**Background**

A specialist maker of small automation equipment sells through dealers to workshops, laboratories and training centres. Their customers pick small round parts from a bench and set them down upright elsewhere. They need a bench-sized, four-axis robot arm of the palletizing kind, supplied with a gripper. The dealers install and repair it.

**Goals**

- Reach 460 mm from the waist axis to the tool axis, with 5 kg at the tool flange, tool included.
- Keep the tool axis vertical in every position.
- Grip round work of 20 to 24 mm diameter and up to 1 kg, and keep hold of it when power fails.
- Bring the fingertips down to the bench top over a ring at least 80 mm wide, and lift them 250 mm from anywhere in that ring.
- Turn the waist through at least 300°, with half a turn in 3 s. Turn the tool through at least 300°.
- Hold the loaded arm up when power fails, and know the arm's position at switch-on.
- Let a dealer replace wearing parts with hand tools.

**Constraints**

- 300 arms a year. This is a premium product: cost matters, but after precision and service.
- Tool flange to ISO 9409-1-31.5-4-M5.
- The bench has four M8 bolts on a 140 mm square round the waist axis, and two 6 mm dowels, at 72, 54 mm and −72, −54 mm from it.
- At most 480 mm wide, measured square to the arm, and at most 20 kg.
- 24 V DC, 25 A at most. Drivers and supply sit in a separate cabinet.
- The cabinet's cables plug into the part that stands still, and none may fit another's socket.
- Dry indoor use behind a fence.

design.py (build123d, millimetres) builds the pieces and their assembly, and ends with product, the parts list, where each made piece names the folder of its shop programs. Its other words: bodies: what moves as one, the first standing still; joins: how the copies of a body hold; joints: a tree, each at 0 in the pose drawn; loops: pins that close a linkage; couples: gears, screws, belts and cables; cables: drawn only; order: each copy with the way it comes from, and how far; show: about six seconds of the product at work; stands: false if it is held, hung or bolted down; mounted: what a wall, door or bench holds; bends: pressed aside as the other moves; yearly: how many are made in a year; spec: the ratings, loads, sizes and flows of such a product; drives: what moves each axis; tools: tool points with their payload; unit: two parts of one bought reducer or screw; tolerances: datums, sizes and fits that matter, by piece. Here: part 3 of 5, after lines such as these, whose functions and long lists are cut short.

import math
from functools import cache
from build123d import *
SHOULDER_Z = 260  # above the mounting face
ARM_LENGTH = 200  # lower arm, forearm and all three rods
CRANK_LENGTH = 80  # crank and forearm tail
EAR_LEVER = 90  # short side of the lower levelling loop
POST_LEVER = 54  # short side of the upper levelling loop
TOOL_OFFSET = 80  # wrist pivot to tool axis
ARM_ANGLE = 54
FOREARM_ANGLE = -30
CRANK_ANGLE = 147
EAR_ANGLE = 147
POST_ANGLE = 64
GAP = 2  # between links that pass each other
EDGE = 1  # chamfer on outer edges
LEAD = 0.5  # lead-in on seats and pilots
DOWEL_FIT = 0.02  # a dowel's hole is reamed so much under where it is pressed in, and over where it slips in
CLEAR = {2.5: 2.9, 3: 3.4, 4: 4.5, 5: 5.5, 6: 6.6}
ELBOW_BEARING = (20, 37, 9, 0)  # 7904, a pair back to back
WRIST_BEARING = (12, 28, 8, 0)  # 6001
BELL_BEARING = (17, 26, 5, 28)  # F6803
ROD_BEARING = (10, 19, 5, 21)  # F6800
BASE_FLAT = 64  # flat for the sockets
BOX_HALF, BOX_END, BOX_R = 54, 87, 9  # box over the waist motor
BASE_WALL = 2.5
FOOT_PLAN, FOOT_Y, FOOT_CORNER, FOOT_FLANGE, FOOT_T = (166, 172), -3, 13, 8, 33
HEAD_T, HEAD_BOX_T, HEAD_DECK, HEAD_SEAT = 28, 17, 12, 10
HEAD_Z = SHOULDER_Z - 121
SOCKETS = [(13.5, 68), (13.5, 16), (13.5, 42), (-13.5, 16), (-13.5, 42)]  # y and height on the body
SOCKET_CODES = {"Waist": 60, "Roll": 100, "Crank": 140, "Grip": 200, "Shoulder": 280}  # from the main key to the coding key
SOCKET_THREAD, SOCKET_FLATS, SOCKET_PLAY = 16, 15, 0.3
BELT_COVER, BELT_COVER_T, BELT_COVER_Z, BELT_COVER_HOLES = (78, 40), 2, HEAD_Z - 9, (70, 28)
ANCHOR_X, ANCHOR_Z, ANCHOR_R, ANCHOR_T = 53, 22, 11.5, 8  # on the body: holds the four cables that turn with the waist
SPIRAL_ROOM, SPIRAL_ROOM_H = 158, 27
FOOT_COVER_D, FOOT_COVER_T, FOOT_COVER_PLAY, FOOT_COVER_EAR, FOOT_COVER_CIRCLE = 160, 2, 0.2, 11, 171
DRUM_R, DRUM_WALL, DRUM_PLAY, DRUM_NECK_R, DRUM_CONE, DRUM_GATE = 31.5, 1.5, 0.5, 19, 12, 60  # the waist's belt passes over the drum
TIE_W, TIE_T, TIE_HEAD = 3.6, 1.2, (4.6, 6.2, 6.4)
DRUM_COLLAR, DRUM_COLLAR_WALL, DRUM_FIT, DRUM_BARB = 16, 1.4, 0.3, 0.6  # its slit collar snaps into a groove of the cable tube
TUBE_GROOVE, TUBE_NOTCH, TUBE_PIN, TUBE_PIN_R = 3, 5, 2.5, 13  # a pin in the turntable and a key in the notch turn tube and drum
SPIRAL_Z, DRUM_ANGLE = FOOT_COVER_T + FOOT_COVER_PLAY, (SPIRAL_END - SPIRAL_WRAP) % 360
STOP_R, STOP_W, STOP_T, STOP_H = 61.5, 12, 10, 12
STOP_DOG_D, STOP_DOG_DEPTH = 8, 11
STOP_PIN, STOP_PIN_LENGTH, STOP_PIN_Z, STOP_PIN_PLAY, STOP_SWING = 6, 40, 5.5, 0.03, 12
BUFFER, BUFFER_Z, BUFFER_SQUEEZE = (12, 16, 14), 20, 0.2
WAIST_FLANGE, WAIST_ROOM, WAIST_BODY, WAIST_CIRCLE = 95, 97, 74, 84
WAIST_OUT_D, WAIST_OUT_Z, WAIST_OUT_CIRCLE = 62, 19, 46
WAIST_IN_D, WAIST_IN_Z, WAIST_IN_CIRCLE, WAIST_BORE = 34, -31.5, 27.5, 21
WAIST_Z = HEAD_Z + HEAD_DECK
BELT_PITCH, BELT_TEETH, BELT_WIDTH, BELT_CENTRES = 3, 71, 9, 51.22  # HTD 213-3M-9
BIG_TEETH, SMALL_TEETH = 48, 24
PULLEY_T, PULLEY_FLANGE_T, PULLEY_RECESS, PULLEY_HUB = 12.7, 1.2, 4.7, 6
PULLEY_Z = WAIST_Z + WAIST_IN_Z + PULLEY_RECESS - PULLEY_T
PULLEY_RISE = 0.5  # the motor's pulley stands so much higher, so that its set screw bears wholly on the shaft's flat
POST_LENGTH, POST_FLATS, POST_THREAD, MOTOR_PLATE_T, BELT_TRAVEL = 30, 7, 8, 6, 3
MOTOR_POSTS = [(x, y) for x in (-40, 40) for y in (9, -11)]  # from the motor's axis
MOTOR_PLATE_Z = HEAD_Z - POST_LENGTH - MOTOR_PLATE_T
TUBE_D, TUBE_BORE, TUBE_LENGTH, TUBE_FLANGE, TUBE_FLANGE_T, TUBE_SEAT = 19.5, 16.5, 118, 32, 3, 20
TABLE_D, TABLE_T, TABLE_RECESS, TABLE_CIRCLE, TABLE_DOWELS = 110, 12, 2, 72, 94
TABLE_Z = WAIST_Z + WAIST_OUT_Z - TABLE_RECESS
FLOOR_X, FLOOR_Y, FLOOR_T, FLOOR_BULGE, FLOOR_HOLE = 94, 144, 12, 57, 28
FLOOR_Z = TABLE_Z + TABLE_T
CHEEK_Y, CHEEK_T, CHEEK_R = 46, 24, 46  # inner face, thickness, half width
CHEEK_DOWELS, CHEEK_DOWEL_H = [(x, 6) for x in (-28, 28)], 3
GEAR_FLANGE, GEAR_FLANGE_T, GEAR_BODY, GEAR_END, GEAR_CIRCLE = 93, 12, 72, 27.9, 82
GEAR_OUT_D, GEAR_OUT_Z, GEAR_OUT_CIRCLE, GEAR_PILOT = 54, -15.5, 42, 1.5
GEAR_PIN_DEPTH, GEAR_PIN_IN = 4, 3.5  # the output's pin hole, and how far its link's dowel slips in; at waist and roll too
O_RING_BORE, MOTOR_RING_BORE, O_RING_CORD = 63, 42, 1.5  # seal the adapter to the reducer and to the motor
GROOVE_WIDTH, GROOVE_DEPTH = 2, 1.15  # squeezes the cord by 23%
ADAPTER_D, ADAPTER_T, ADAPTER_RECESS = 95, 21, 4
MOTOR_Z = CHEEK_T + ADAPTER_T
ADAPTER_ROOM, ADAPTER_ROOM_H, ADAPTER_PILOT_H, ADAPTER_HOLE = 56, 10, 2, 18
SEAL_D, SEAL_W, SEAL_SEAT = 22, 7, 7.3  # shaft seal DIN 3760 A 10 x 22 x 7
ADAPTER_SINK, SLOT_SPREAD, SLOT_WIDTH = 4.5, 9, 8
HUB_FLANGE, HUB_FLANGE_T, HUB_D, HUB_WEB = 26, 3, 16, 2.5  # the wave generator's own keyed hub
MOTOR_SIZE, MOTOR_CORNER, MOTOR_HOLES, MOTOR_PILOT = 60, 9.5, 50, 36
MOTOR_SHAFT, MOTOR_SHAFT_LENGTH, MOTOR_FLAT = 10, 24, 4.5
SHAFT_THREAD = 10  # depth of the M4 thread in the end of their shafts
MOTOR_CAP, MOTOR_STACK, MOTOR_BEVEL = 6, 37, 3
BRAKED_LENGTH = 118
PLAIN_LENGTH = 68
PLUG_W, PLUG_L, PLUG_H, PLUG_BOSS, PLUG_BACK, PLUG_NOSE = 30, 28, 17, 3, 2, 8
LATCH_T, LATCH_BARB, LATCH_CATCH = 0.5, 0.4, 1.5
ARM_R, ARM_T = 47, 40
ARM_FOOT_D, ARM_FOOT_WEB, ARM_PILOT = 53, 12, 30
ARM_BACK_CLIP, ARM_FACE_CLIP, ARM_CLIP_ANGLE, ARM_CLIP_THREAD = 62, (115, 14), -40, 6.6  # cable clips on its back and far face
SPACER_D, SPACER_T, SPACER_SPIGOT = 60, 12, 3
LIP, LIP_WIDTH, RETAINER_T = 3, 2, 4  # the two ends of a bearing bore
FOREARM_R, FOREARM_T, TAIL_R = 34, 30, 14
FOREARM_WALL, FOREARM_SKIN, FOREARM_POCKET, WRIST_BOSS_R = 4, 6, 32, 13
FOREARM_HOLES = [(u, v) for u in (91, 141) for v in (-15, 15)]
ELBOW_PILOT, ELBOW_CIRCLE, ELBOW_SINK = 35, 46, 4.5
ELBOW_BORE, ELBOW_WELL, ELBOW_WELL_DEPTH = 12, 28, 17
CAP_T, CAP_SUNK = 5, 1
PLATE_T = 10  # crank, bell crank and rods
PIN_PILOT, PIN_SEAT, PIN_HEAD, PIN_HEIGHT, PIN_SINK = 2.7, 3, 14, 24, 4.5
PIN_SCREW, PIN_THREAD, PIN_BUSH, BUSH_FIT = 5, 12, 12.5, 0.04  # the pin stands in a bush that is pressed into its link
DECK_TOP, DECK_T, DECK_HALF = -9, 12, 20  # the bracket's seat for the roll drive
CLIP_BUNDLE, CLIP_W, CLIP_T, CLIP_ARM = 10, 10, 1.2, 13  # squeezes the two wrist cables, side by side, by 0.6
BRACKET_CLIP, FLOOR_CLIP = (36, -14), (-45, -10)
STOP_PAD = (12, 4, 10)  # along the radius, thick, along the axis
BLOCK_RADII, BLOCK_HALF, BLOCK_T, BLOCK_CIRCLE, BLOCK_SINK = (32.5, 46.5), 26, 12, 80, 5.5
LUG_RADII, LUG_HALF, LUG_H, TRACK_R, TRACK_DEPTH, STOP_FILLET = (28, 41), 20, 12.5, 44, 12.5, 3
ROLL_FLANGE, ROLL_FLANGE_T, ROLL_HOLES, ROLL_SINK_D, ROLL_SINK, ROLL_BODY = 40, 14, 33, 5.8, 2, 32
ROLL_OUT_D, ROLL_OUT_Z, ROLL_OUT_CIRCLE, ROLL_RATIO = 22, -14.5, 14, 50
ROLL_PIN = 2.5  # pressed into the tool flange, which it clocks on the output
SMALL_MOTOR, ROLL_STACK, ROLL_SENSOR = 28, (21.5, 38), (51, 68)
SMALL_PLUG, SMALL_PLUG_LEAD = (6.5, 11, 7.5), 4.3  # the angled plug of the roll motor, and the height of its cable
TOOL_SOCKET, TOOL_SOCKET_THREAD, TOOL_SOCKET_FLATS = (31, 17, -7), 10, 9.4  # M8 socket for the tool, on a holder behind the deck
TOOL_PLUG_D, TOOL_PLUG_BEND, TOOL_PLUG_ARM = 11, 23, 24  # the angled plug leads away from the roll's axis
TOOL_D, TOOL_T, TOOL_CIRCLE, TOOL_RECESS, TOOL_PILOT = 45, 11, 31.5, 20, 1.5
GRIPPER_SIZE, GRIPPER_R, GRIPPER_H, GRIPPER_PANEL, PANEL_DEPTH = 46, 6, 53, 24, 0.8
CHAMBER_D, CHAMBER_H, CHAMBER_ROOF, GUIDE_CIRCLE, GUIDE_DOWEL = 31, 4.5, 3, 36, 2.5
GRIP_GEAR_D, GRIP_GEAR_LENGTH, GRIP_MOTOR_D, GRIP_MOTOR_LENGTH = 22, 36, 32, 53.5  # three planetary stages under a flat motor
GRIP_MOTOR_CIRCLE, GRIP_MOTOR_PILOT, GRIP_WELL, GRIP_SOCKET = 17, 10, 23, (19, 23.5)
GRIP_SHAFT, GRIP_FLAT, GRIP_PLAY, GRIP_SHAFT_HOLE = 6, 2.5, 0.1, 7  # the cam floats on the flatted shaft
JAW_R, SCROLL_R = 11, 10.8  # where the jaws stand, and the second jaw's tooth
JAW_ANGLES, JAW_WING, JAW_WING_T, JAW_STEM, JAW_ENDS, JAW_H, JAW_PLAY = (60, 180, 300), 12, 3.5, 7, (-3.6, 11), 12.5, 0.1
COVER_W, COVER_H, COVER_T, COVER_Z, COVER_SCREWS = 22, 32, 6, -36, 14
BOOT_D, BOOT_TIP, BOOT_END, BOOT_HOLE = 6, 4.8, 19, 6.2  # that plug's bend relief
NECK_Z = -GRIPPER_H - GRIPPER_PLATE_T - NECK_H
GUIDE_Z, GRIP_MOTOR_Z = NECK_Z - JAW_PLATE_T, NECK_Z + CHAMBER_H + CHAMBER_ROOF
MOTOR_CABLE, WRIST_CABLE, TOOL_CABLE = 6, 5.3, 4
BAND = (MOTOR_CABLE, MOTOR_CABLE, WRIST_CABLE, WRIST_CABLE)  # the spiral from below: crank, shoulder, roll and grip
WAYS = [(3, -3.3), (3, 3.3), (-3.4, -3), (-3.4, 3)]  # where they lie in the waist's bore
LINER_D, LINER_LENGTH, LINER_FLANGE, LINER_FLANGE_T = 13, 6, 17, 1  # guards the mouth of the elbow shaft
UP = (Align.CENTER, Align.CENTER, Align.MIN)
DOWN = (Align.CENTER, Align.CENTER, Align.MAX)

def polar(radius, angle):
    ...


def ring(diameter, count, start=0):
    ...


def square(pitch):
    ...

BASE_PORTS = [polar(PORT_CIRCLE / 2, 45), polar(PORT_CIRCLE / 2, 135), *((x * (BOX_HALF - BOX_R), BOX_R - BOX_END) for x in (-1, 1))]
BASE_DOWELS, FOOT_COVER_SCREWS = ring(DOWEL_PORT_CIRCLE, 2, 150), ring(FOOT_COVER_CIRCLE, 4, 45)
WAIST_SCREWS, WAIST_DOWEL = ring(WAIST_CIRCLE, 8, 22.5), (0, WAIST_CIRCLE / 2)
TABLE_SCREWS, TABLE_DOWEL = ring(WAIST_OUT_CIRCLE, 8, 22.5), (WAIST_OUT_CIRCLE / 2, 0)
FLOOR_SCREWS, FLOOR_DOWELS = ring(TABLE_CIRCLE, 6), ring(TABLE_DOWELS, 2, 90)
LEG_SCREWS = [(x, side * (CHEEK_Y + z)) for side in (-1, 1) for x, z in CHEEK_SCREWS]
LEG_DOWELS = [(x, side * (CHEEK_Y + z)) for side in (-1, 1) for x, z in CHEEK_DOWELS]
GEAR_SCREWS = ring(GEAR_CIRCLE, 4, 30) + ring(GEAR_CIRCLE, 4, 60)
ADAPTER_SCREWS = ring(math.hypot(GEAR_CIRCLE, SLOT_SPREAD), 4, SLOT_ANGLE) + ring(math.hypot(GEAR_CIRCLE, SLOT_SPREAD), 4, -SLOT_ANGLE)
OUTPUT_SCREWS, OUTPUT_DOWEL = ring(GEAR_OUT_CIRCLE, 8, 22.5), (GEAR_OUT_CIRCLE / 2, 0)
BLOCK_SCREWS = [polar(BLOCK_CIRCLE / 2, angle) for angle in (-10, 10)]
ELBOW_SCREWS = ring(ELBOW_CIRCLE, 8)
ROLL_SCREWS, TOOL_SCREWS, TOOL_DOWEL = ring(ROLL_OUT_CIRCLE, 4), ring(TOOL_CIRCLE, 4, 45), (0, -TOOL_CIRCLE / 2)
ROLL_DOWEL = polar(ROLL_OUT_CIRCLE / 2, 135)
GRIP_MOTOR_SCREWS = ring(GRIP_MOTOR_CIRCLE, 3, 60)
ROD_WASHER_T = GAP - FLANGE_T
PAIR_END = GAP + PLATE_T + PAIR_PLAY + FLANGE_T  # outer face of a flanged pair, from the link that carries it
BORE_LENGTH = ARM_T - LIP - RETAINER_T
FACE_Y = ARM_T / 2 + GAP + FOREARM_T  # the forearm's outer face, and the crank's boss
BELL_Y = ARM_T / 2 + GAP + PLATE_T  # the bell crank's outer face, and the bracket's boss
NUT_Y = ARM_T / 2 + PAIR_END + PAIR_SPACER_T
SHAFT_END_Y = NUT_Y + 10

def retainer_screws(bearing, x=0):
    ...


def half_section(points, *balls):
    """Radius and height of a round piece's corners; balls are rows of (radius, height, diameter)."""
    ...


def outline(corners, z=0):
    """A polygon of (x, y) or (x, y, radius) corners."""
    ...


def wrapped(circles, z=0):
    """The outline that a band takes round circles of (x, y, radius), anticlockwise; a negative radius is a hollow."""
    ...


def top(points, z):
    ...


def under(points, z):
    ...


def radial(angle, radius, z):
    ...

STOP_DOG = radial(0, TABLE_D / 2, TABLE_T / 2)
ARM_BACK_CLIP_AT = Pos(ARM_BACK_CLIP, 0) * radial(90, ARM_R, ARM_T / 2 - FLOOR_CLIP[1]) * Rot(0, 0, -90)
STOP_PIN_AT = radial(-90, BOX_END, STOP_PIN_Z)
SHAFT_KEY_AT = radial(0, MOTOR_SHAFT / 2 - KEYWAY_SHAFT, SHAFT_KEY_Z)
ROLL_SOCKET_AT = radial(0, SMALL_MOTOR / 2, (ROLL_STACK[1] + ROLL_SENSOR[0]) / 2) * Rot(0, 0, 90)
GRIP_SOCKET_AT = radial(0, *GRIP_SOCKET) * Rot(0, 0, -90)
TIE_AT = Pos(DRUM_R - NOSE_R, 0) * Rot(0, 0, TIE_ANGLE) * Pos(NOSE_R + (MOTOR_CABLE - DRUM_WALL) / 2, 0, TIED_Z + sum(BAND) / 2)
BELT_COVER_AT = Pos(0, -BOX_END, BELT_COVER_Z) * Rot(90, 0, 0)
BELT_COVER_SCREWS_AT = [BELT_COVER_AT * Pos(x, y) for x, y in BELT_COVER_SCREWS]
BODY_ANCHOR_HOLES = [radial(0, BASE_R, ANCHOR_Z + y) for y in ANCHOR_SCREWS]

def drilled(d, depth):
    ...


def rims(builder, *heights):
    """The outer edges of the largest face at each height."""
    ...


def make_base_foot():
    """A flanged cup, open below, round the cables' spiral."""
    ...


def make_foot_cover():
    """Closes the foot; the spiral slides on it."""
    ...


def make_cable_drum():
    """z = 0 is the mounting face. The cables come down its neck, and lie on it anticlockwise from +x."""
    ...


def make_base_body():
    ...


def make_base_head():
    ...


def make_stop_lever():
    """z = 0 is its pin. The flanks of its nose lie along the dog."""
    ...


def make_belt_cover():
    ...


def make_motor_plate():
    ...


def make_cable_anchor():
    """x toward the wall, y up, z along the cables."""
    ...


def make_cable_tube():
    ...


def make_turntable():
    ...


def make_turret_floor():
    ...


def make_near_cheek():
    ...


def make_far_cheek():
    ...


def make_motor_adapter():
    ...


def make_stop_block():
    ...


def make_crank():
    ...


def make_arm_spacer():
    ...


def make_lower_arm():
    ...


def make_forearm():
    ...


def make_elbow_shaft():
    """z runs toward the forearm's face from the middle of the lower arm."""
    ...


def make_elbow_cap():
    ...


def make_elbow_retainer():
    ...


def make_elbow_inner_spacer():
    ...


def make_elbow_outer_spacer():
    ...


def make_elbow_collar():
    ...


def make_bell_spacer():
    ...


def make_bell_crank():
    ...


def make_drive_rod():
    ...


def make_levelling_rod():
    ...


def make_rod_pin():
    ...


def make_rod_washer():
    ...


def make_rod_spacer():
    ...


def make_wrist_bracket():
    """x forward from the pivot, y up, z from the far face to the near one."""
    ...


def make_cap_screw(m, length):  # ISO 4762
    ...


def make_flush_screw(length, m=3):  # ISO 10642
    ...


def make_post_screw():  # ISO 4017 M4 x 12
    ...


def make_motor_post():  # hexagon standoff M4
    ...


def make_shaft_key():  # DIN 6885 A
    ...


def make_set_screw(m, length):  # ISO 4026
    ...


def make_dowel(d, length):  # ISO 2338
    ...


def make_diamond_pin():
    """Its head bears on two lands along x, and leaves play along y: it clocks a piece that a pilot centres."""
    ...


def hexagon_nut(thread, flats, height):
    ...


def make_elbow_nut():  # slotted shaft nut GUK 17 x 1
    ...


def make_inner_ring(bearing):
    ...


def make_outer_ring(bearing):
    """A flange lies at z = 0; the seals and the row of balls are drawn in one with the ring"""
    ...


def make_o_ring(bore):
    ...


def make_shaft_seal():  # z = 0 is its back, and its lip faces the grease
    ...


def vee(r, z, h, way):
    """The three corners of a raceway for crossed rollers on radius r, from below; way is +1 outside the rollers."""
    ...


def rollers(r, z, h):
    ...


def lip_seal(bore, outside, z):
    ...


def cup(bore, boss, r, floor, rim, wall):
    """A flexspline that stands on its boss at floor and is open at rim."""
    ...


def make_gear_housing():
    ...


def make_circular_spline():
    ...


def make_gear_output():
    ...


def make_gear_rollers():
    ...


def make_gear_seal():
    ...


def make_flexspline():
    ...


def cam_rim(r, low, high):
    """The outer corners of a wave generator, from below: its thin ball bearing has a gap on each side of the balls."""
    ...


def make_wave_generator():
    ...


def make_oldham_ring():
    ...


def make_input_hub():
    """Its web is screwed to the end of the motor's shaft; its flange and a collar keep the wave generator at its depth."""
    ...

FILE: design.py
def make_waist_housing():
    r, body = WAIST_FLANGE / 2, WAIST_BODY / 2 - 0.01
    with BuildPart() as housing:
        revolve(half_section([(13.1, -25.5), (body - EDGE, -25.5), (body, EDGE - 25.5), (body, 0), (r, 0), (r, 8), (body, 8), (body, 16), (35, 16),
                              (35, 14), (31.6, 14), *vee(31.3, 10, 3, 1)[::-1], (31.6, 5),
                              (33, 3), (33, -11.5), (25.4, -11.5), (25.4, -20), (13.1, -20)]), Axis.Z)
        with Locations(*WAIST_SCREWS):
            Hole(4 / 2)
        with Locations(WAIST_DOWEL):
            Hole((4 + DOWEL_FIT) / 2)
    return housing.part


def make_waist_output():
    r, bore = WAIST_OUT_D / 2 - 0.01, WAIST_BORE / 2
    with BuildPart() as output:
        revolve(half_section([(13.1, 6), (r, 6), *vee(31.3, 10, 3, -1), (r, WAIST_OUT_Z - LEAD), (r - LEAD, WAIST_OUT_Z), (bore, WAIST_OUT_Z),
                              (bore, 12.2), (13.1, 12.2)]), Axis.Z)
        with Locations(*top(TABLE_SCREWS, WAIST_OUT_Z)):
            drilled(4, 8.5)
        with Locations(*top([TABLE_DOWEL], WAIST_OUT_Z)):
            drilled(4 + DOWEL_FIT, GEAR_PIN_DEPTH)
    return output.part


def make_waist_rollers():
    return rollers(31.3, 10, 3)


def make_waist_seal():
    return lip_seal(WAIST_OUT_D, 70, 14)


def make_waist_flexspline():
    return cup(14, 20, 25.3, 6, -19, 0.7)


def make_waist_input():
    bore, end = WAIST_BORE / 2, WAIST_IN_D / 2 - 0.01
    with BuildPart() as shaft:
        revolve(half_section([(bore, WAIST_IN_Z), (end, WAIST_IN_Z), (end, -25.8), (13.05, -25.8), (13.05, -19), *cam_rim(24.55, -19, -12),
                              (13.05, -12), (13.05, 12), (bore, 12)], (21.85, -15.5, 3.8)), Axis.Z)
        with Locations(*under(ring(WAIST_IN_CIRCLE, 6), WAIST_IN_Z)):
            drilled(3, 5)
    return shaft.part


# ---- Bought: 60 mm closed-loop steppers
def motor_plan(z):
    with BuildSketch(Plane.XY.offset(z)) as plan:
        Rectangle(MOTOR_SIZE, MOTOR_SIZE)
        chamfer(plan.vertices(), MOTOR_CORNER)
        with Locations(*square(MOTOR_HOLES)):  # flutes for the screws
            Circle(4.2, mode=Mode.SUBTRACT)
    return plan.sketch

@cache
def make_motor_cap():
    with BuildPart() as cap:
        with BuildSketch():
            RectangleRounded(MOTOR_SIZE, MOTOR_SIZE, 4)
        extrude(amount=MOTOR_CAP)
        Cylinder(MOTOR_PILOT / 2 - 0.01, 1.5, align=DOWN)
        revolve(half_section([(0, -1.5), (6, -1.5), (6, 0), (9.5, 0), (9.5, MOTOR_CAP), (0, MOTOR_CAP)]), Axis.Z, mode=Mode.SUBTRACT)
        revolve(half_section([(17, 3), (27, 3), (27, MOTOR_CAP), (17, MOTOR_CAP)]), Axis.Z, mode=Mode.SUBTRACT)
        with Locations(*square(MOTOR_HOLES)):
            Hole(CLEAR[4] / 2)
    return cap.part


@cache
def make_motor_stator():
    with BuildPart() as stator:
        extrude(motor_plan(MOTOR_CAP), MOTOR_STACK - MOTOR_CAP)
        with BuildSketch(Plane.XY.offset(MOTOR_CAP)):
            Circle(16.5)
            with PolarLocations(22, 8, 22.5):
                Circle(4.5)
                Rectangle(12, 2, align=(Align.MAX, Align.CENTER))
        extrude(amount=MOTOR_STACK, mode=Mode.SUBTRACT)
    return stator.part


@cache
def make_motor_windings():
    with BuildPart() as coils:
        with BuildSketch(Plane.XY.offset(MOTOR_CAP)):
            with PolarLocations(22, 8, 22.5):
                Circle(4.3)
        extrude(amount=MOTOR_STACK - MOTOR_CAP)
        for z in (MOTOR_CAP - 2.5, MOTOR_STACK):
            revolve(half_section([(17.5, z), (26.5, z), (26.5, z + 2.5), (17.5, z + 2.5)]), Axis.Z)
    return coils.part


@cache
def make_motor_bearing():
    with BuildPart() as bearing:
        revolve(half_section([(5.02, 0), (6.3, 0), (6.3, 2.2), (8.2, 2.2), (8.2, 0), (9.5, 0), (9.5, 5), (8.2, 5), (8.2, 2.8), (6.3, 2.8), (6.3, 5),
                              (5.02, 5)], (7.25, 2.5, 2.4)), Axis.Z)
    return bearing.part


@cache
def make_motor_rotor(length):
    """Two toothed discs with the magnet between them; a braked one also carries the friction disc."""
    r, middle, end = MOTOR_SHAFT / 2, (MOTOR_CAP + MOTOR_STACK) / 2, length - 15
    discs = [(7, 5.05), (7, 7), (16.3, 7), (16.3, middle - 1), (14, middle - 1), (14, middle + 1), (16.3, middle + 1), (16.3, MOTOR_STACK - 1),
             (7, MOTOR_STACK - 1), (7, 40.95), (r, 40.95)]
    brake = [(r, 54.1), (22, 54.1), (22, 57), (r, 57)] if length == BRAKED_LENGTH else []
    with BuildPart() as rotor:
        revolve(half_section([(0, -MOTOR_SHAFT_LENGTH), (r - LEAD, -MOTOR_SHAFT_LENGTH), (r, LEAD - MOTOR_SHAFT_LENGTH), (r, 5.05), *discs, *brake,
                              (r, end), (0, end)]), Axis.Z)
        if brake:
            add(SHAFT_KEY_AT * make_shaft_key(), mode=Mode.SUBTRACT)
            with Locations(*under([(0, 0)], -MOTOR_SHAFT_LENGTH)):
                drilled(4, SHAFT_THREAD)
        else:
            with Locations((MOTOR_FLAT + 1, 0, -4)):
                Box(2, MOTOR_SHAFT, MOTOR_SHAFT_LENGTH, align=DOWN, mode=Mode.SUBTRACT)
    return rotor.part


@cache
def make_motor_housing(length):
    socket = (0, -MOTOR_SIZE / 2, length - PLUG_BACK - PLUG_L / 2)
    with BuildPart() as housing:
        extrude(motor_plan(MOTOR_STACK), length - MOTOR_STACK)
        with BuildSketch(Plane.XZ):  # the sensor cover narrows at its end
            Polygon((-40, 0), (40, 0), (40, length - 20), (MOTOR_SIZE / 2 - 4, length), (4 - MOTOR_SIZE / 2, length), (-40, length - 20), align=None)
        extrude(amount=MOTOR_SIZE, both=True, mode=Mode.INTERSECT)
        chamfer(housing.edges().group_by(Axis.Z)[-1].sort_by(Axis.Y)[-1], MOTOR_BEVEL)
        with BuildSketch(Plane.XY.offset(length - 21)):  # the cover's seam
            add(motor_plan(0))
            offset(amount=-0.4, mode=Mode.SUBTRACT)
        extrude(amount=0.6, mode=Mode.SUBTRACT)
        with Locations(socket):
            Box(PLUG_W, 2 * PLUG_BOSS, PLUG_L)
            with Locations(*[(x * PLUG_W / 2, (LATCH_CATCH - PLUG_BOSS) / 2, 0) for x in (-1, 1)]):  # grooves for the plug's barbs
                Box(2 * LATCH_T, PLUG_BOSS - LATCH_CATCH, PLUG_L, mode=Mode.SUBTRACT)
        revolve(half_section([(0, MOTOR_STACK), (27, MOTOR_STACK), (27, 41), (9.5, 41), (9.5, 46), (6, 46), (6, 48), (25, 48), (25, length - 3),
                              (0, length - 3)]), Axis.Z, mode=Mode.SUBTRACT)
        with Locations(socket):  # keyed socket
            extrude(outline([(-9, -6), (9, -6), (9, 3), (6, 6), (-9, 6)]).moved(Pos(socket) * Rot(90, 0, 0)), PLUG_BOSS, both=True,
                    mode=Mode.SUBTRACT)
    return housing.part


@cache
def make_motor_brake():
    """Fixed plate, spring-loaded armature, and the magnet body with its coil room."""
    with BuildPart() as brake:
        revolve(half_section([(6, 50), (25, 50), (25, 84), (6, 84), (6, 62), (10, 62), (10, 80), (20, 80), (20, 61), (6, 61), (6, 57.1), (23, 57.1),
                              (23, 54), (6, 54)]), Axis.Z)
    return brake.part


@cache
def make_sensor_board():
    """The absolute sensor: a board with its chips, over a train of magnet wheels."""
    with BuildPart() as board:
        Cylinder(25, 1.6, align=UP)
        with PolarLocations(14, 3):
            Cylinder(7, 5, align=DOWN)
        with Locations(*top([(0, 0), *ring(28, 3)], 1.6)):
            Box(5, 5, 1.2, align=UP)
    return board.part


@cache
def make_motor_plug():
    """z = 0 is its face on the motor's socket; the cable leaves toward -y."""
    with BuildPart() as plug:
        with BuildSketch():
            RectangleRounded(PLUG_W, PLUG_L, 3)
        extrude(amount=PLUG_H)
        chamfer(rims(plug, PLUG_H), 2.5)
        extrude(outline([(-8.9, -5.9), (8.9, -5.9), (8.9, 2.9), (5.9, 5.9), (-8.9, 5.9)]), 5, dir=(0, 0, -1))
        with Locations(Pos(0, -PLUG_L / 2, PLUG_H / 2) * Rot(90, 0, 0)):
            Cylinder(6, PLUG_NOSE, align=UP)
    return plug.part


@cache
def make_plug_latch():
    with BuildPart() as latch:
        with BuildSketch(Plane.XY.offset(7)):
            with Locations((0, 4)):
                RectangleRounded(PLUG_W + 2 * LATCH_T, PLUG_L - 8 + 2 * LATCH_T, 3 + LATCH_T)
            RectangleRounded(PLUG_W, PLUG_L, 3, mode=Mode.SUBTRACT)
        extrude(amount=4)
        side = PLUG_W / 2
        with BuildSketch(Plane.XZ.offset(-2)):  # two springy legs, each with a barb
            Polygon((side, 8), (side, -LATCH_CATCH), (side - LATCH_BARB, -LATCH_CATCH), (side, -2.8), (side + LATCH_T, -2.8), (side + LATCH_T, 8),
                    align=None)
            mirror(about=Plane.YZ)
        extrude(amount=3.5, both=True)
    return latch.part


# ---- Bought: the roll drive, a 28 mm closed-loop stepper on a strain wave gearhead
def small_motor_plan(z):
    with BuildSketch(Plane.XY.offset(z)) as plan:
        Rectangle(SMALL_MOTOR, SMALL_MOTOR)
        chamfer(plan.vertices(), 2)
    return plan.sketch


def small_tongue(play):
    """One corner is cut off, as a key."""
    x = 1.5 + play
    return outline([(-x, -4.5 - play), (x, -4.5 - play), (x, 2 + play), (0.5 + play, 3 + play), (-x, 3 + play)])


def small_socket():
    """The room that the small plug's tongue and latch take in a motor."""
    end = SMALL_PLUG[1] / 2
    with BuildPart() as room:
        extrude(small_tongue(0.05), 4.2, dir=(0, 0, -1))
        with BuildSketch(Plane.YZ):
            Polygon((end - 1.5, 0), (end - 1.5, -3.2), (end + 0.5, -3.2), (end + 0.5, -LATCH_CATCH), (end, -LATCH_CATCH), (end, 0), align=None)
        extrude(amount=1.6, both=True)
    return room.part


def make_small_plug():
    """z = 0 is its face on the motor's socket; the cable leaves toward -y, and the latch is at the other end."""
    end, height = SMALL_PLUG[1] / 2, SMALL_PLUG[2]
    with BuildPart() as plug:
        Box(*SMALL_PLUG, align=UP)
        with Locations((0, end)):
            Box(SMALL_PLUG[0], 3, height - 1, align=UP, mode=Mode.SUBTRACT)
        extrude(small_tongue(0), 4, dir=(0, 0, -1))
        with BuildSketch(Plane.YZ):
            Polygon((end - 0.6, height), (end - 0.6, -3), (end, -3), (end + LATCH_BARB, -LATCH_CATCH), (end, -LATCH_CATCH), (end, height), align=None)
        extrude(amount=1.5, both=True)
    return plug.part


def make_grip_plug():
    """The straight form of the small plug, moulded onto the gripper's lead with a bend relief."""
    with BuildPart() as plug:
        add(make_small_plug())
        with Locations((0, 0, SMALL_PLUG[2])):
            Cone(BOOT_D / 2, BOOT_TIP / 2, BOOT_END - SMALL_PLUG[2], align=UP)
    return plug.part


def make_roll_housing():
    body = ROLL_BODY / 2 - 0.01
    with BuildPart() as housing:
        with BuildSketch():
            RectangleRounded(ROLL_FLANGE, ROLL_FLANGE, 1.5)
        extrude(amount=ROLL_FLANGE_T)
        chamfer(rims(housing, ROLL_FLANGE_T), 0.3)
        Cylinder(body, 11, align=DOWN)
        extrude(small_motor_plan(ROLL_FLANGE_T), ROLL_STACK[0] - ROLL_FLANGE_T)
        revolve(half_section([(0, -11), (11.6, -11), *vee(11.3, -7.5, 1.8, 1), (11.6, -4.5), (14.4, -4.5), (14.4, 5), (13.9, 5), (13.9, 11),
                              (2.55, 11), (2.55, ROLL_STACK[0]), (0, ROLL_STACK[0])]), Axis.Z, mode=Mode.SUBTRACT)
        with Locations(*top(square(ROLL_HOLES), ROLL_FLANGE_T)):
            drilled(ROLL_SINK_D, ROLL_SINK)
            drilled(CLEAR[3], ROLL_FLANGE_T)
    return housing.part


def make_roll_output():
    r = ROLL_OUT_D / 2 - 0.01
    with BuildPart() as output:
        revolve(half_section([(0, ROLL_OUT_Z), (r - 0.3, ROLL_OUT_Z), (r, ROLL_OUT_Z + 0.3), *vee(11.3, -7.5, 1.8, -1), (r, -5), (0, -5)]), Axis.Z)
        with Locations(*under(ROLL_SCREWS, ROLL_OUT_Z)):
            drilled(3, 7)
        with Locations(*under([ROLL_DOWEL], ROLL_OUT_Z)):
            drilled(ROLL_PIN, GEAR_PIN_DEPTH)
    return output.part


def make_roll_rollers():
    return rollers(11.3, -7.5, 1.8)


def make_roll_flexspline():
    return cup(3, 8, 13.8, -5, 10, 0.5)


def make_roll_rotor():
    """Wave generator, shaft and rotor."""
    low, high = ROLL_STACK
    with BuildPart() as rotor:
        revolve(half_section([(0, 5), *cam_rim(13.25, 5, 10), (2.5, 10), (2.5, low + 0.1), (7.3, low + 0.1), (7.3, high - 0.1), (2.5, high - 0.1),
                              (2.5, high + 17), (0, high + 17)], (10.55, 7.5, 3.4)), Axis.Z)
    return rotor.part


def make_roll_stator():
    with BuildPart() as stator:
        extrude(small_motor_plan(ROLL_STACK[0]), ROLL_STACK[1] - ROLL_STACK[0])
        Hole(7.5)
        with PolarLocations(10.3, 8, 22.5):
            Hole(2.2)
    return stator.part


def make_roll_rear_cap():
    with BuildPart() as cap:
        extrude(small_motor_plan(ROLL_STACK[1]), ROLL_SENSOR[0] - ROLL_STACK[1])
        with Locations((0, 0, ROLL_SENSOR[0])):
            Hole(2.55)
        add(ROLL_SOCKET_AT * small_socket(), mode=Mode.SUBTRACT)
    return cap.part


def make_roll_sensor():
    low, high = ROLL_SENSOR
    with BuildPart() as cover:
        with BuildSketch(Plane.XY.offset(low)):
            with Locations((0.5, 5)):  # it overhangs at the back
                RectangleRounded(SMALL_MOTOR - 2, SMALL_MOTOR + 10, 1.5)
        extrude(amount=high - low)
        chamfer(rims(cover, high), LEAD)
        with Locations((0, 0, low)):
            Cylinder(10, 8, align=UP, mode=Mode.SUBTRACT)
    return cover.part


# ---- Bought: the gripper's gear motor; z runs up from its face
def make_grip_motor():
    gear, motor_r, pilot, hole = GRIP_GEAR_D / 2, GRIP_MOTOR_D / 2, GRIP_MOTOR_PILOT / 2 - 0.01, GRIP_SHAFT / 2 + 0.05
    with BuildPart() as case:
        revolve(half_section([(hole, -1), (pilot, -1), (pilot, 0), (gear, 0), (gear, GRIP_GEAR_LENGTH), (motor_r, GRIP_GEAR_LENGTH),
                              (motor_r, GRIP_MOTOR_LENGTH), (0, GRIP_MOTOR_LENGTH), (0, 11.2), (8.1, 11.2), (8.1, 7), (hole, 7)]), Axis.Z)
        with Locations((0, 0, GRIP_GEAR_LENGTH)):  # the socket hangs from the motor's board
            Box(GRIP_SOCKET[0], 6, 20, align=(Align.MIN, Align.CENTER, Align.MAX))
        add(GRIP_SOCKET_AT * small_socket(), mode=Mode.SUBTRACT)
        with Locations(*under(GRIP_MOTOR_SCREWS, 0)):
            drilled(3, 6)
    return case.part


def make_grip_output():
    r, tip = GRIP_SHAFT / 2, 0.2 - CHAMBER_H - CHAMBER_ROOF
    with BuildPart() as shaft:
        revolve(half_section([(0, tip), (r - 0.3, tip), (r, tip + 0.3), (r, 7.1), (8, 7.1), (8, 11.1), (0, 11.1)]), Axis.Z)
        with Locations((GRIP_FLAT + 1, 0, -CHAMBER_ROOF - JAW_PLAY)):
            Box(2, GRIP_SHAFT, CHAMBER_H, align=DOWN, mode=Mode.SUBTRACT)
    return shaft.part


# ---- Bought: belt drive, sockets, clips and stop
BIG_R, SMALL_R = (teeth * BELT_PITCH / (2 * math.pi) for teeth in (BIG_TEETH, SMALL_TEETH))
BELT_LEAN = math.asin((BIG_R - SMALL_R) / BELT_CENTRES)
BELT_RUN = BELT_CENTRES * math.cos(BELT_LEAN)
BELT_LAND, BELT_BACK, BELT_TOOTH = 0.38, 0.8, [(-1, 0), (-0.5, 1.1), (0.5, 1.1), (1, 0)]
BIG_TURN = -math.degrees(BELT_LEAN - BELT_PITCH / 2 / BIG_R) % (360 / BIG_TEETH)  # brings a groove under each tooth of the belt
SMALL_TURN = -math.degrees(BELT_LEAN + (BELT_PITCH / 2 - BELT_RUN) / SMALL_R) % (360 / SMALL_TEETH)


def pulley(teeth, *flanges):
    r = teeth * BELT_PITCH / (2 * math.pi) - BELT_LAND
    with BuildPart() as wheel:
        with BuildSketch(Plane.XY.offset(PULLEY_FLANGE_T)):
            Circle(r)
            with PolarLocations(r, teeth):
                Polygon((0.3, 1.15), (-1.25, 0.6), (-1.25, -0.6), (0.3, -1.15), align=None, mode=Mode.SUBTRACT)
        extrude(amount=PULLEY_T - 2 * PULLEY_FLANGE_T)
        with Locations(*((0, 0, z) for z in flanges)):
            Cylinder(r + 2, PULLEY_FLANGE_T, align=UP)
    return wheel.part


def make_reducer_pulley():
    with BuildPart() as wheel:
        add(pulley(BIG_TEETH, 0, PULLEY_T - PULLEY_FLANGE_T))
        Hole(WAIST_BORE / 2)
        with Locations((0, 0, PULLEY_T)):
            drilled(WAIST_IN_D, PULLEY_RECESS)
        with PolarLocations(WAIST_IN_CIRCLE / 2, 6):
            Hole(CLEAR[3] / 2)
    return wheel.part


def make_motor_pulley():
    """Its free end has no flange, so that it slips into the belt."""
    with BuildPart() as wheel:
        add(pulley(SMALL_TEETH, 0))
        Cylinder(10, PULLEY_HUB, align=DOWN)
        Hole(MOTOR_SHAFT / 2 + 0.01)
        with Locations(radial(0, 10, -PULLEY_HUB / 2)):
            drilled(4, 10)
    return wheel.part


def along_belt(s, out):
    """The point s along the pitch line, clockwise from where it leaves the big pulley, and out from it."""
    wrap = SMALL_R * (math.pi - 2 * BELT_LEAN)
    sin, cos = math.sin(BELT_LEAN), math.cos(BELT_LEAN)
    if s < BELT_RUN:
        return (BIG_R + out) * sin + s * cos, (BIG_R + out) * cos - s * sin
    if s < BELT_RUN + wrap:
        x, y = polar(SMALL_R + out, 90 - math.degrees(BELT_LEAN + (s - BELT_RUN) / SMALL_R))
        return BELT_CENTRES + x, y
    s -= BELT_RUN + wrap
    if s < BELT_RUN:
        return BELT_CENTRES + (SMALL_R + out) * sin - s * cos, -(SMALL_R + out) * cos - s * sin
    return polar(BIG_R + out, math.degrees(BELT_LEAN - (s - BELT_RUN) / BIG_R) - 90)


def make_belt():  # its round teeth are drawn with straight flanks
    teeth = [along_belt((k + 0.5) * BELT_PITCH + u, -BELT_LAND - depth) for k in range(BELT_TEETH) for u, depth in BELT_TOOTH]
    with BuildPart() as belt:
        extrude(wrapped([(0, 0, BIG_R + BELT_BACK), (BELT_CENTRES, 0, SMALL_R + BELT_BACK)]), BELT_WIDTH / 2, both=True)
        extrude(outline(teeth), BELT_WIDTH, both=True, mode=Mode.SUBTRACT)
    return belt.part


def socket_flats(flats):
    with Locations(*ring(flats + 2, 2)):
        Box(2, flats, flats, align=UP, mode=Mode.SUBTRACT)


def make_socket(code):
    """z = 0 is the wall's inner face; the plug comes from +z. Only the plug with the same code passes its two keys."""
    r = SOCKET_THREAD / 2
    with BuildPart() as socket:
        revolve(half_section([(0, -12), (7, -12), (7, -3), (10, -3), (10, 0), (r, 0), (r, 14), (6.5, 14), (6.5, 5), (5, 5), (5, 13), (0, 13)]),
                Axis.Z)
        socket_flats(SOCKET_FLATS)
        with Locations(*top(ring(7, 8), 13)):
            drilled(1, 6)
        with Locations(*top(ring(3.2, 4, 45), 13)):
            drilled(1.4, 6)
        for angle, width in ((0, 1.5), (code, 0.8)):
            with Locations(Rot(0, 0, angle) * Pos(0, 6.2, 5)):
                Box(width, 1.4, 8, align=UP)
    return socket.part


def make_socket_nut():
    return hexagon_nut(SOCKET_THREAD, 19, 2.8)


def make_tool_socket():
    """M8 to IEC 61076-2-104. z = 0 is the holder's rear face; the plug comes from +z."""
    r = TOOL_SOCKET_THREAD / 2
    with BuildPart() as socket:
        revolve(half_section([(0, -10), (4, -10), (4, -3), (6.5, -3), (6.5, 0), (r, 0), (r, 9), (4, 9), (4, 3), (2.5, 3), (2.5, 8.5), (0, 8.5)]),
                Axis.Z)
        socket_flats(TOOL_SOCKET_FLATS)
        with Locations(*top([(0, 0), *ring(3.2, 7, -90)], 8.5)):
            drilled(0.6, 4)
        with Locations((0, 2.5, 3)):  # keyway
            Box(0.9, 1, 6, align=UP, mode=Mode.SUBTRACT)
    return socket.part


def make_tool_socket_nut():
    return hexagon_nut(TOOL_SOCKET_THREAD, 12, 2.5)


def make_tool_plug():  # its coupling screw is drawn in one with it
    with BuildPart() as plug:
        revolve(half_section([(2.6, 4), (4, 4), (4, 9), (5, 9), (5, 17), (4.5, 17), (4.5, TOOL_PLUG_BEND), (0, TOOL_PLUG_BEND), (0, 8.5),
                              (2.6, 8.5)]), Axis.Z)
        with BuildSketch(Plane.XY.offset(TOOL_PLUG_BEND)):
            RectangleRounded(TOOL_PLUG_D, TOOL_PLUG_D, 2)
        extrude(amount=TOOL_PLUG_D / 2, both=True)
        with Locations(radial(0, 0, TOOL_PLUG_BEND)):
            Cone(5, 3, TOOL_PLUG_ARM, align=UP)
        with Locations((0, 2.6, 4)):  # key
            Box(0.7, 1, 5, align=UP)
    return plug.part


def make_clip():
    """A P-clip: its screw is on the z axis, and the cables run along x."""
    r = CLIP_BUNDLE / 2 + CLIP_T
    with BuildPart() as clip:
        with BuildSketch(Plane.YZ):
            with Locations((CLIP_ARM, r)):
                Circle(r)
            with Locations((-5, 0)):
                Rectangle(CLIP_ARM + 5, 2 * CLIP_T, align=Align.MIN)
            with Locations((CLIP_ARM, r)):
                Circle(CLIP_BUNDLE / 2, mode=Mode.SUBTRACT)
        extrude(amount=CLIP_W / 2, both=True)
        Hole(4.4 / 2)
    return clip.part


def make_cable_seal():
    with BuildPart() as seal:
        Cylinder(TUBE_BORE / 2 + 0.35, 8, align=DOWN)
        for place, d in zip(WAYS, BAND):
            with Locations(place):
                Hole(d / 2)
    return seal.part


def make_cable_tie():
    """Round the band of cables and the drum's nose."""
    width, height = MOTOR_CABLE + DRUM_WALL + DRUM_FIT, sum(BAND)
    with BuildPart() as tie:
        with BuildSketch(Plane.XZ):
            RectangleRounded(width + 2 * TIE_T, height + 2 * TIE_T, TIE_T)
            Rectangle(width, height, mode=Mode.SUBTRACT)
        extrude(amount=TIE_W / 2, both=True)
        with Locations((-width / 2, 0, -height / 2)):
            Box(*TIE_HEAD, align=(Align.MAX, Align.CENTER, Align.MIN))
    return tie.part


def make_cable_liner():
    r, b, flange = LINER_D / 2 + 0.04, ELBOW_BORE / 2, LINER_FLANGE / 2
    with BuildPart() as liner:
        revolve(half_section([(b, -LINER_LENGTH), (r - 0.2, -LINER_LENGTH), (r, LEAD - LINER_LENGTH), (r, 0), (flange, 0), (flange, LINER_FLANGE_T),
                              (b + LINER_FLANGE_T, LINER_FLANGE_T), (b, 0)]), Axis.Z)
    return liner.part


def make_waist_stop():
    with BuildPart() as buffer:
        Box(*BUFFER)
    return buffer.part


def make_stop_pad():
    with BuildPart() as pad:
        Box(*STOP_PAD)
    return pad.part


# ---- Where the pieces stand
def pivot(start, length, angle):
    x, z = polar(length, angle)
    return start + Vector(x, 0, z)


SHOULDER = Vector(0, 0, SHOULDER_Z)
ELBOW = pivot(SHOULDER, ARM_LENGTH, ARM_ANGLE)
WRIST = pivot(ELBOW, ARM_LENGTH, FOREARM_ANGLE)
CRANK_PIN, TAIL_PIN = (pivot(axis, CRANK_LENGTH, CRANK_ANGLE) for axis in (SHOULDER, ELBOW))
EAR_PIN, BELL_REAR_PIN = (pivot(axis, EAR_LEVER, EAR_ANGLE) for axis in (SHOULDER, ELBOW))
BELL_FRONT_PIN, POST_PIN = (pivot(axis, POST_LEVER, POST_ANGLE) for axis in (ELBOW, WRIST))


def nearward(at, y, angle=0):
    """A frame on a pivot with z toward the near side and x at an angle."""
    return Pos(at.X, y, at.Z) * Rot(90, 0, 0) * Rot(0, 0, angle)


def farward(at, y, angle=180):
    return nearward(at, y, angle) * Rot(180, 0, 0)


def lift(z):
    return Pos(0, 0, z)


FLIP = Rot(180, 0, 0)
WAIST_AT, TABLE_AT, FLOOR_AT = lift(WAIST_Z), lift(TABLE_Z), lift(FLOOR_Z)
PLATE_AT = Pos(0, -BELT_CENTRES, MOTOR_PLATE_Z)
WAIST_MOTOR_AT = PLATE_AT * Rot(0, 0, 90) * FLIP
DRUM_AT = Rot(0, 0, DRUM_ANGLE)
PULLEY_AT = Pos(0, -BELT_CENTRES, PULLEY_Z + PULLEY_RISE) * Rot(0, 0, SMALL_TURN)
SOCKETS_AT = [Pos(BASE_WALL - BASE_FLAT, y, FOOT_T + z) * Rot(0, -90, 0) for y, z in SOCKETS]
DRIVES_AT = [nearward(SHOULDER, -CHEEK_Y), farward(SHOULDER, CHEEK_Y)]
OUTPUTS_AT = [nearward(SHOULDER, -CHEEK_Y, CRANK_ANGLE), farward(SHOULDER, CHEEK_Y, ARM_ANGLE)]
STOP_AT = Pos(0, -STOP_R, HEAD_Z + STOP_PIN_Z)
ANCHOR_AT = Pos(ANCHOR_X, ANCHOR_T / 2, FOOT_T + ANCHOR_Z) * Rot(90, 0, 0)
BLOCKS_AT = [at * lift(-GEAR_FLANGE_T) * FLIP for at in DRIVES_AT[::-1]]
MOTORS_AT = [at * lift(MOTOR_Z) for at in DRIVES_AT]
PLUGS_AT = [at * Pos(0, -MOTOR_SIZE / 2 - PLUG_BOSS, length - PLUG_BACK - PLUG_L / 2) * Rot(90, 0, 0)
            for at, length in zip([*MOTORS_AT, WAIST_MOTOR_AT], (BRAKED_LENGTH, BRAKED_LENGTH, PLAIN_LENGTH))]
CRANK_AT = nearward(SHOULDER, -ARM_T / 2 - GAP, CRANK_ANGLE)
ARM_AT = nearward(SHOULDER, ARM_T / 2, ARM_ANGLE)
FOREARM_AT = nearward(ELBOW, -ARM_T / 2 - GAP, FOREARM_ANGLE)
BRACKET_AT = nearward(WRIST, ARM_T / 2)
ELBOW_STACK, WRIST_STACK = farward(ELBOW, LIP - ARM_T / 2, ARM_ANGLE), farward(WRIST, LIP - ARM_T / 2)
BELL_STACK = farward(ELBOW, ARM_T / 2)
PIVOTS_AT = [nearward(CRANK_PIN, -FACE_Y), nearward(TAIL_PIN, -FACE_Y), nearward(EAR_PIN, CHEEK_Y), farward(BELL_REAR_PIN, BELL_Y),
             farward(BELL_FRONT_PIN, BELL_Y), farward(POST_PIN, BELL_Y)]
ROLL_AT = Pos(WRIST.X + TOOL_OFFSET, 0, WRIST.Z + DECK_TOP)
TOOL_AT = ROLL_AT * lift(ROLL_OUT_Z + TOOL_PILOT - TOOL_T)
HOLDER_AT = ROLL_AT * lift(-DECK_T) * Rot(0, 90, 90)
TOOL_SOCKET_AT = HOLDER_AT * Pos(TOOL_SOCKET)
GRIP_MOTOR_AT = TOOL_AT * lift(GRIP_MOTOR_Z)
ROLL_PLUG_AT, GRIP_PLUG_AT = ROLL_AT * ROLL_SOCKET_AT, GRIP_MOTOR_AT * GRIP_SOCKET_AT
CAM_AT = TOOL_AT * lift(NECK_Z + JAW_PLAY)
JAWS_AT = [TOOL_AT * Rot(0, 0, angle) * Pos(JAW_R, 0, GUIDE_Z) for angle in JAW_ANGLES]
COVER_AT = TOOL_AT * Pos(GRIPPER_SIZE / 2, 0, COVER_Z) * Rot(0, 90, 90)
CLIPS_AT = [ARM_AT * ARM_BACK_CLIP_AT, ARM_AT * Pos(*ARM_FACE_CLIP) * Rot(0, 0, ARM_CLIP_ANGLE) * Rot(0, 180, 0),
            FOREARM_AT * Pos(*FOREARM_HOLES[1], FOREARM_T - FOREARM_SKIN) * FLIP,
            BRACKET_AT * Pos(*BRACKET_CLIP) * Rot(0, 180, 0), FLOOR_AT * Pos(*FLOOR_CLIP, FLOOR_T)]


def pair(at):
    """The two flanged bearings of a plate that stands a gap off a link."""
    return [at * lift(ROD_WASHER_T), at * lift(PAIR_END) * FLIP]


def spaced(at, bearing):
    return [at, at * lift(BORE_LENGTH - bearing[2])]


def pads(at, radii, half, z):
    """On the two flanks of a lug."""
    return [at * Rot(0, 0, side * half) * Pos(sum(radii) / 2, -side * STOP_PAD[1] / 2, z) for side in (-1, 1)]


def placed(shape, frames, places=(Pos(),)):
    return [frame * place * shape for frame in frames for place in places]


if __name__ == "__main__":
    assembly = Compound(children=[
        make_base_foot(),  # Base foot-1
        lift(FOOT_T) * make_base_body(),  # Base body-1
        lift(HEAD_Z) * make_base_head(),  # Base head-1
        *placed(make_cap_screw(6, 16), under(BASE_PORTS[2:], SPIRAL_ROOM_H)),  # Foot screw
        *placed(make_flush_screw(16, 6), under(BASE_PORTS[:2], SPIRAL_ROOM_H)),  # Flush foot screw
        lift(FOOT_COVER_PLAY) * make_foot_cover(),  # Foot cover-1
        *placed(make_flush_screw(8), under(FOOT_COVER_SCREWS, FOOT_COVER_PLAY)),  # Foot cover screw
        *placed(make_cap_screw(6, 20), top(BASE_PORTS, HEAD_Z + HEAD_SEAT)),  # Head screw
        *placed(make_dowel(4, 10), [*top(BASE_DOWELS, FOOT_T - 4), *top(BASE_DOWELS, HEAD_Z - 6)]),  # Base dowel
        SOCKETS_AT[0] * make_socket(SOCKET_CODES["Waist"]),  # Waist socket-1
        SOCKETS_AT[1] * make_socket(SOCKET_CODES["Crank"]),  # Crank socket-1
        SOCKETS_AT[2] * make_socket(SOCKET_CODES["Shoulder"]),  # Shoulder socket-1
        SOCKETS_AT[3] * make_socket(SOCKET_CODES["Roll"]),  # Roll socket-1
        SOCKETS_AT[4] * make_socket(SOCKET_CODES["Grip"]),  # Grip socket-1
        *placed(make_socket_nut(), SOCKETS_AT, [lift(BASE_WALL)]),  # Socket nut
        BELT_COVER_AT * make_belt_cover(),  # Belt cover-1
        *placed(make_cap_screw(3, 8), BELT_COVER_SCREWS_AT, [lift(BELT_COVER_T)]),  # Belt cover screw
        ANCHOR_AT * make_cable_anchor(),  # Cable anchor-1
        *placed(make_flush_screw(8), [lift(FOOT_T)], BODY_ANCHOR_HOLES),  # Anchor screw
        STOP_AT * make_stop_lever(),  # Stop lever-1
        *placed(make_waist_stop(), [STOP_AT], top(ring(STOP_W + BUFFER[0] - 2 * BUFFER_SQUEEZE, 2), BUFFER_Z - STOP_PIN_Z)),  # Waist stop
        lift(HEAD_Z) * STOP_PIN_AT * lift(-STOP_PIN_LENGTH - LEAD) * make_dowel(STOP_PIN, STOP_PIN_LENGTH),  # Stop pin-1
        WAIST_AT * Pos(*WAIST_DOWEL) * make_diamond_pin(),  # Waist reducer dowel-1
        WAIST_AT * make_waist_housing(),  # Waist reducer housing-1
        WAIST_AT * make_waist_rollers(),  # Waist crossed rollers-1
        WAIST_AT * make_waist_seal(),  # Waist lip seal-1
        WAIST_AT * make_waist_output(),  # Waist reducer output-1
        WAIST_AT * make_waist_flexspline(),  # Waist flexspline-1
        WAIST_AT * Rot(0, 0, BIG_TURN) * make_waist_input(),  # Waist wave generator-1
        *placed(make_cap_screw(4, 20), under(WAIST_SCREWS, HEAD_Z)),  # Waist reducer screw
        lift(PULLEY_Z) * Rot(0, 0, BIG_TURN) * make_reducer_pulley(),  # Reducer pulley-1
        *placed(make_cap_screw(3, 12), under(ring(WAIST_IN_CIRCLE, 6, BIG_TURN), PULLEY_Z)),  # Pulley screw
        PULLEY_AT * make_motor_pulley(),  # Motor pulley-1
        PULLEY_AT * radial(0, MOTOR_FLAT + 5, -PULLEY_HUB / 2) * make_set_screw(4, 5),  # Pulley set screw-1
        lift(PULLEY_Z + PULLEY_T / 2) * Rot(0, 0, -90) * make_belt(),  # Belt-1
        PLATE_AT * make_motor_plate(),  # Motor plate-1
        *placed(make_motor_post(), [PLATE_AT], under(MOTOR_POSTS, MOTOR_PLATE_T + POST_LENGTH)),  # Motor post

        *placed(make_post_screw(), [PLATE_AT], under(MOTOR_POSTS, 0)),  # Post screw
        radial(-90, BOX_END, MOTOR_PLATE_Z + MOTOR_PLATE_T / 2) * make_cap_screw(3, 12),  # Tension screw-1
        WAIST_MOTOR_AT * make_motor_cap(),  # Waist motor cap-1
        WAIST_MOTOR_AT * make_motor_stator(),  # Waist motor stator-1
        WAIST_MOTOR_AT * make_motor_windings(),  # Waist motor windings-1
        *placed(make_motor_bearing(), [WAIST_MOTOR_AT], [lift(0), lift(41)]),  # Waist motor bearing
        WAIST_MOTOR_AT * make_motor_housing(PLAIN_LENGTH),  # Waist motor housing-1
        WAIST_MOTOR_AT * lift(PLAIN_LENGTH - 12) * make_sensor_board(),  # Waist motor sensor-1
        PLATE_AT * Rot(0, 0, SMALL_TURN) * FLIP * make_motor_rotor(PLAIN_LENGTH),  # Waist motor rotor-1
        *placed(make_cap_screw(4, 12), [WAIST_MOTOR_AT], top(square(MOTOR_HOLES), MOTOR_CAP)),  # Waist motor screw
        TABLE_AT * make_turntable(),  # Turntable-1
        TABLE_AT * Pos(*TABLE_DOWEL, TABLE_RECESS - GEAR_PIN_IN) * make_dowel(4, 10),  # Turntable dowel-1
        *placed(make_cap_screw(4, 12), [TABLE_AT], top(TABLE_SCREWS, TABLE_T - 4.5)),  # Turntable screw
        TABLE_AT * STOP_DOG * lift(-STOP_DOG_DEPTH) * make_dowel(STOP_DOG_D, 20),  # Stop dog-1
        FLOOR_AT * DRUM_AT * make_cable_tube(),  # Cable tube-1
        FLOOR_AT * DRUM_AT * Pos(TUBE_PIN_R, 0, -LEAD) * FLIP * make_dowel(TUBE_PIN, 8),  # Tube dowel-1
        DRUM_AT * make_cable_drum(),  # Cable drum-1
        DRUM_AT * TIE_AT * make_cable_tie(),  # Cable tie-1
        *placed(make_cable_seal(), [FLOOR_AT * lift(-2), ANCHOR_AT * lift(ANCHOR_T)]),  # Cable seal
        FLOOR_AT * make_turret_floor(),  # Turret floor-1
        *placed(make_dowel(5, 12), [FLOOR_AT], top(FLOOR_DOWELS, -6)),  # Floor dowel
        *placed(make_cap_screw(5, 16), [FLOOR_AT], top(FLOOR_SCREWS, FLOOR_T - 5.5)),  # Floor screw
        DRIVES_AT[0] * make_near_cheek(),  # Near cheek-1
        DRIVES_AT[1] * make_far_cheek(),  # Far cheek-1
        *placed(make_dowel(5, 12), [FLOOR_AT], under(LEG_DOWELS, FLOOR_T + CHEEK_DOWEL_H)),  # Cheek dowel
        *placed(make_cap_screw(5, 16), [FLOOR_AT], under(LEG_SCREWS, 5.5)),  # Cheek screw
        *placed(make_gear_housing(), DRIVES_AT),  # Reducer housing
        *placed(make_circular_spline(), DRIVES_AT),  # Circular spline
        *placed(make_gear_rollers(), DRIVES_AT),  # Crossed rollers
        *placed(make_gear_seal(), DRIVES_AT),  # Lip seal
        *placed(make_gear_output(), OUTPUTS_AT),  # Reducer output
        *placed(make_flexspline(), OUTPUTS_AT),  # Flexspline
        *placed(make_wave_generator(), DRIVES_AT),  # Wave generator
        *placed(make_oldham_ring(), DRIVES_AT),  # Oldham ring
        *placed(make_input_hub(), DRIVES_AT),  # Input hub
        *placed(make_cap_screw(4, 10), MOTORS_AT, under([(0, 0)], -MOTOR_SHAFT_LENGTH - HUB_WEB)),  # Hub screw
        *placed(make_shaft_key(), MOTORS_AT, [SHAFT_KEY_AT]),  # Shaft key
        *placed(make_o_ring(O_RING_BORE), DRIVES_AT, [lift(CHEEK_T + ADAPTER_RECESS - GROOVE_DEPTH / 2)]),  # O-ring
        *placed(make_o_ring(MOTOR_RING_BORE), DRIVES_AT, [lift(MOTOR_Z - GROOVE_DEPTH / 2)]),  # Motor O-ring
        *placed(make_motor_adapter(), DRIVES_AT, [lift(CHEEK_T)]),  # Motor adapter
        *placed(make_cap_screw(4, 25), DRIVES_AT, top(ADAPTER_SCREWS, MOTOR_Z - ADAPTER_SINK)),  # Adapter screw
        *placed(make_cap_screw(4, 50), DRIVES_AT, top(GEAR_SCREWS, MOTOR_Z - ADAPTER_SINK)),  # Reducer screw
        *placed(make_shaft_seal(), MOTORS_AT, under([(0, 0)], SEAL_W - SEAL_SEAT - ADAPTER_PILOT_H)),  # Shaft seal
        *placed(make_motor_cap(), MOTORS_AT),  # Motor cap
        *placed(make_motor_stator(), MOTORS_AT),  # Motor stator
        *placed(make_motor_windings(), MOTORS_AT),  # Motor windings
        *placed(make_motor_bearing(), MOTORS_AT, [lift(0), lift(41)]),  # Motor bearing
        *placed(make_motor_housing(BRAKED_LENGTH), MOTORS_AT),  # Motor housing
        *placed(make_motor_brake(), MOTORS_AT),  # Motor brake
        *placed(make_sensor_board(), MOTORS_AT, [lift(BRAKED_LENGTH - 12)]),  # Motor sensor
        *placed(make_motor_rotor(BRAKED_LENGTH), MOTORS_AT),  # Motor rotor
        *placed(make_cap_screw(4, 16), MOTORS_AT, top(square(MOTOR_HOLES), MOTOR_CAP)),  # Motor screw
        *placed(make_motor_plug(), PLUGS_AT),  # Motor plug
        *placed(make_plug_latch(), PLUGS_AT),  # Plug latch
        *placed(make_stop_block(), BLOCKS_AT),  # Stop block
        *placed(make_cap_screw(5, 16), BLOCKS_AT, top(BLOCK_SCREWS, BLOCK_T - BLOCK_SINK)),  # Stop block screw
        *placed(make_stop_pad(), [*(pad for at in BLOCKS_AT for pad in pads(at, BLOCK_RADII, BLOCK_HALF, BLOCK_T - STOP_PAD[2] / 2)),
                                  *pads(CRANK_AT, LUG_RADII, LUG_HALF, STOP_PAD[2] / 2 - LUG_H)]),  # Stop pad
        CRANK_AT * make_crank(),  # Crank-1
        CRANK_AT * Pos(*OUTPUT_DOWEL, PLATE_T - GEAR_PILOT + GEAR_PIN_IN) * FLIP * make_dowel(4, 10),  # Crank dowel-1
        *placed(make_cap_screw(4, 12), [CRANK_AT], under(OUTPUT_SCREWS, 4.2)),  # Crank screw
        ARM_AT * lift(-SPACER_T) * make_arm_spacer(),  # Arm spacer-1
        ARM_AT * make_lower_arm(),  # Lower arm-1
        ARM_AT * Pos(*OUTPUT_DOWEL, GEAR_PILOT - SPACER_T - GEAR_PIN_IN) * make_dowel(4, 20),  # Arm dowel-1
        *placed(make_cap_screw(4, 30), [ARM_AT], top(OUTPUT_SCREWS, ARM_FOOT_WEB)),  # Arm screw
        *placed(make_outer_ring(ELBOW_BEARING), spaced(ELBOW_STACK, ELBOW_BEARING)),  # Elbow bearing outer ring
        *placed(make_inner_ring(ELBOW_BEARING), spaced(ELBOW_STACK, ELBOW_BEARING)),  # Elbow bearing inner ring
        ELBOW_STACK * lift(ELBOW_BEARING[2]) * make_elbow_outer_spacer(),  # Elbow outer spacer-1
        ELBOW_STACK * lift(ELBOW_BEARING[2]) * make_elbow_inner_spacer(),  # Elbow inner spacer-1
        ELBOW_STACK * lift(BORE_LENGTH) * make_elbow_retainer(),  # Elbow retainer-1
        *placed(make_flush_screw(10), [ELBOW_STACK], top(retainer_screws(ELBOW_BEARING), ARM_T - LIP)),  # Retainer screw
        FOREARM_AT * make_forearm(),  # Forearm-1
        nearward(ELBOW, 0, FOREARM_ANGLE) * make_elbow_shaft(),  # Elbow shaft-1
        *placed(make_cap_screw(3, 20), [FOREARM_AT], top(ELBOW_SCREWS, FOREARM_T - ELBOW_SINK)),  # Elbow screw
        FOREARM_AT * lift(FOREARM_T - CAP_SUNK - CAP_T) * make_elbow_cap(),  # Elbow cap-1
        ELBOW_STACK * lift(BORE_LENGTH) * make_elbow_collar(),  # Elbow collar-1
        BELL_STACK * lift(GAP) * make_bell_crank(),  # Bell crank-1
        *placed(make_outer_ring(BELL_BEARING), pair(BELL_STACK)),  # Bell bearing outer ring
        *placed(make_inner_ring(BELL_BEARING), pair(BELL_STACK)),  # Bell bearing inner ring
        *placed(make_bell_spacer(), [BELL_STACK], [lift(ROD_WASHER_T + BELL_BEARING[2]), lift(PAIR_END)]),  # Bell spacer
        farward(ELBOW, NUT_Y) * make_elbow_nut(),  # Elbow nut-1
        farward(ELBOW, SHAFT_END_Y) * make_cable_liner(),  # Cable liner-1
        nearward(CRANK_PIN, -FACE_Y - GAP, ARM_ANGLE) * make_drive_rod(),  # Drive rod-1
        *placed(make_levelling_rod(), [farward(EAR_PIN, BELL_Y + GAP, ARM_ANGLE),
                                       farward(BELL_FRONT_PIN, BELL_Y + GAP, FOREARM_ANGLE)]),  # Levelling rod
        *placed(make_outer_ring(ROD_BEARING), [place for at in PIVOTS_AT for place in pair(at)]),  # Rod bearing outer ring
        *placed(make_inner_ring(ROD_BEARING), [place for at in PIVOTS_AT for place in pair(at)]),  # Rod bearing inner ring
        *placed(make_rod_washer(), PIVOTS_AT, [lift(-PIN_SEAT)]),  # Rod washer
        *placed(make_rod_spacer(), PIVOTS_AT, [lift(ROD_WASHER_T + ROD_BEARING[2])]),  # Rod spacer
        *placed(make_rod_pin(), PIVOTS_AT),  # Rod pin
        *placed(make_cap_screw(PIN_SCREW, 30), PIVOTS_AT, [lift(PIN_HEIGHT - PIN_SINK)]),  # Pin screw
        BRACKET_AT * make_wrist_bracket(),  # Wrist bracket-1
        *placed(make_outer_ring(WRIST_BEARING), spaced(WRIST_STACK, WRIST_BEARING)),  # Wrist bearing outer ring
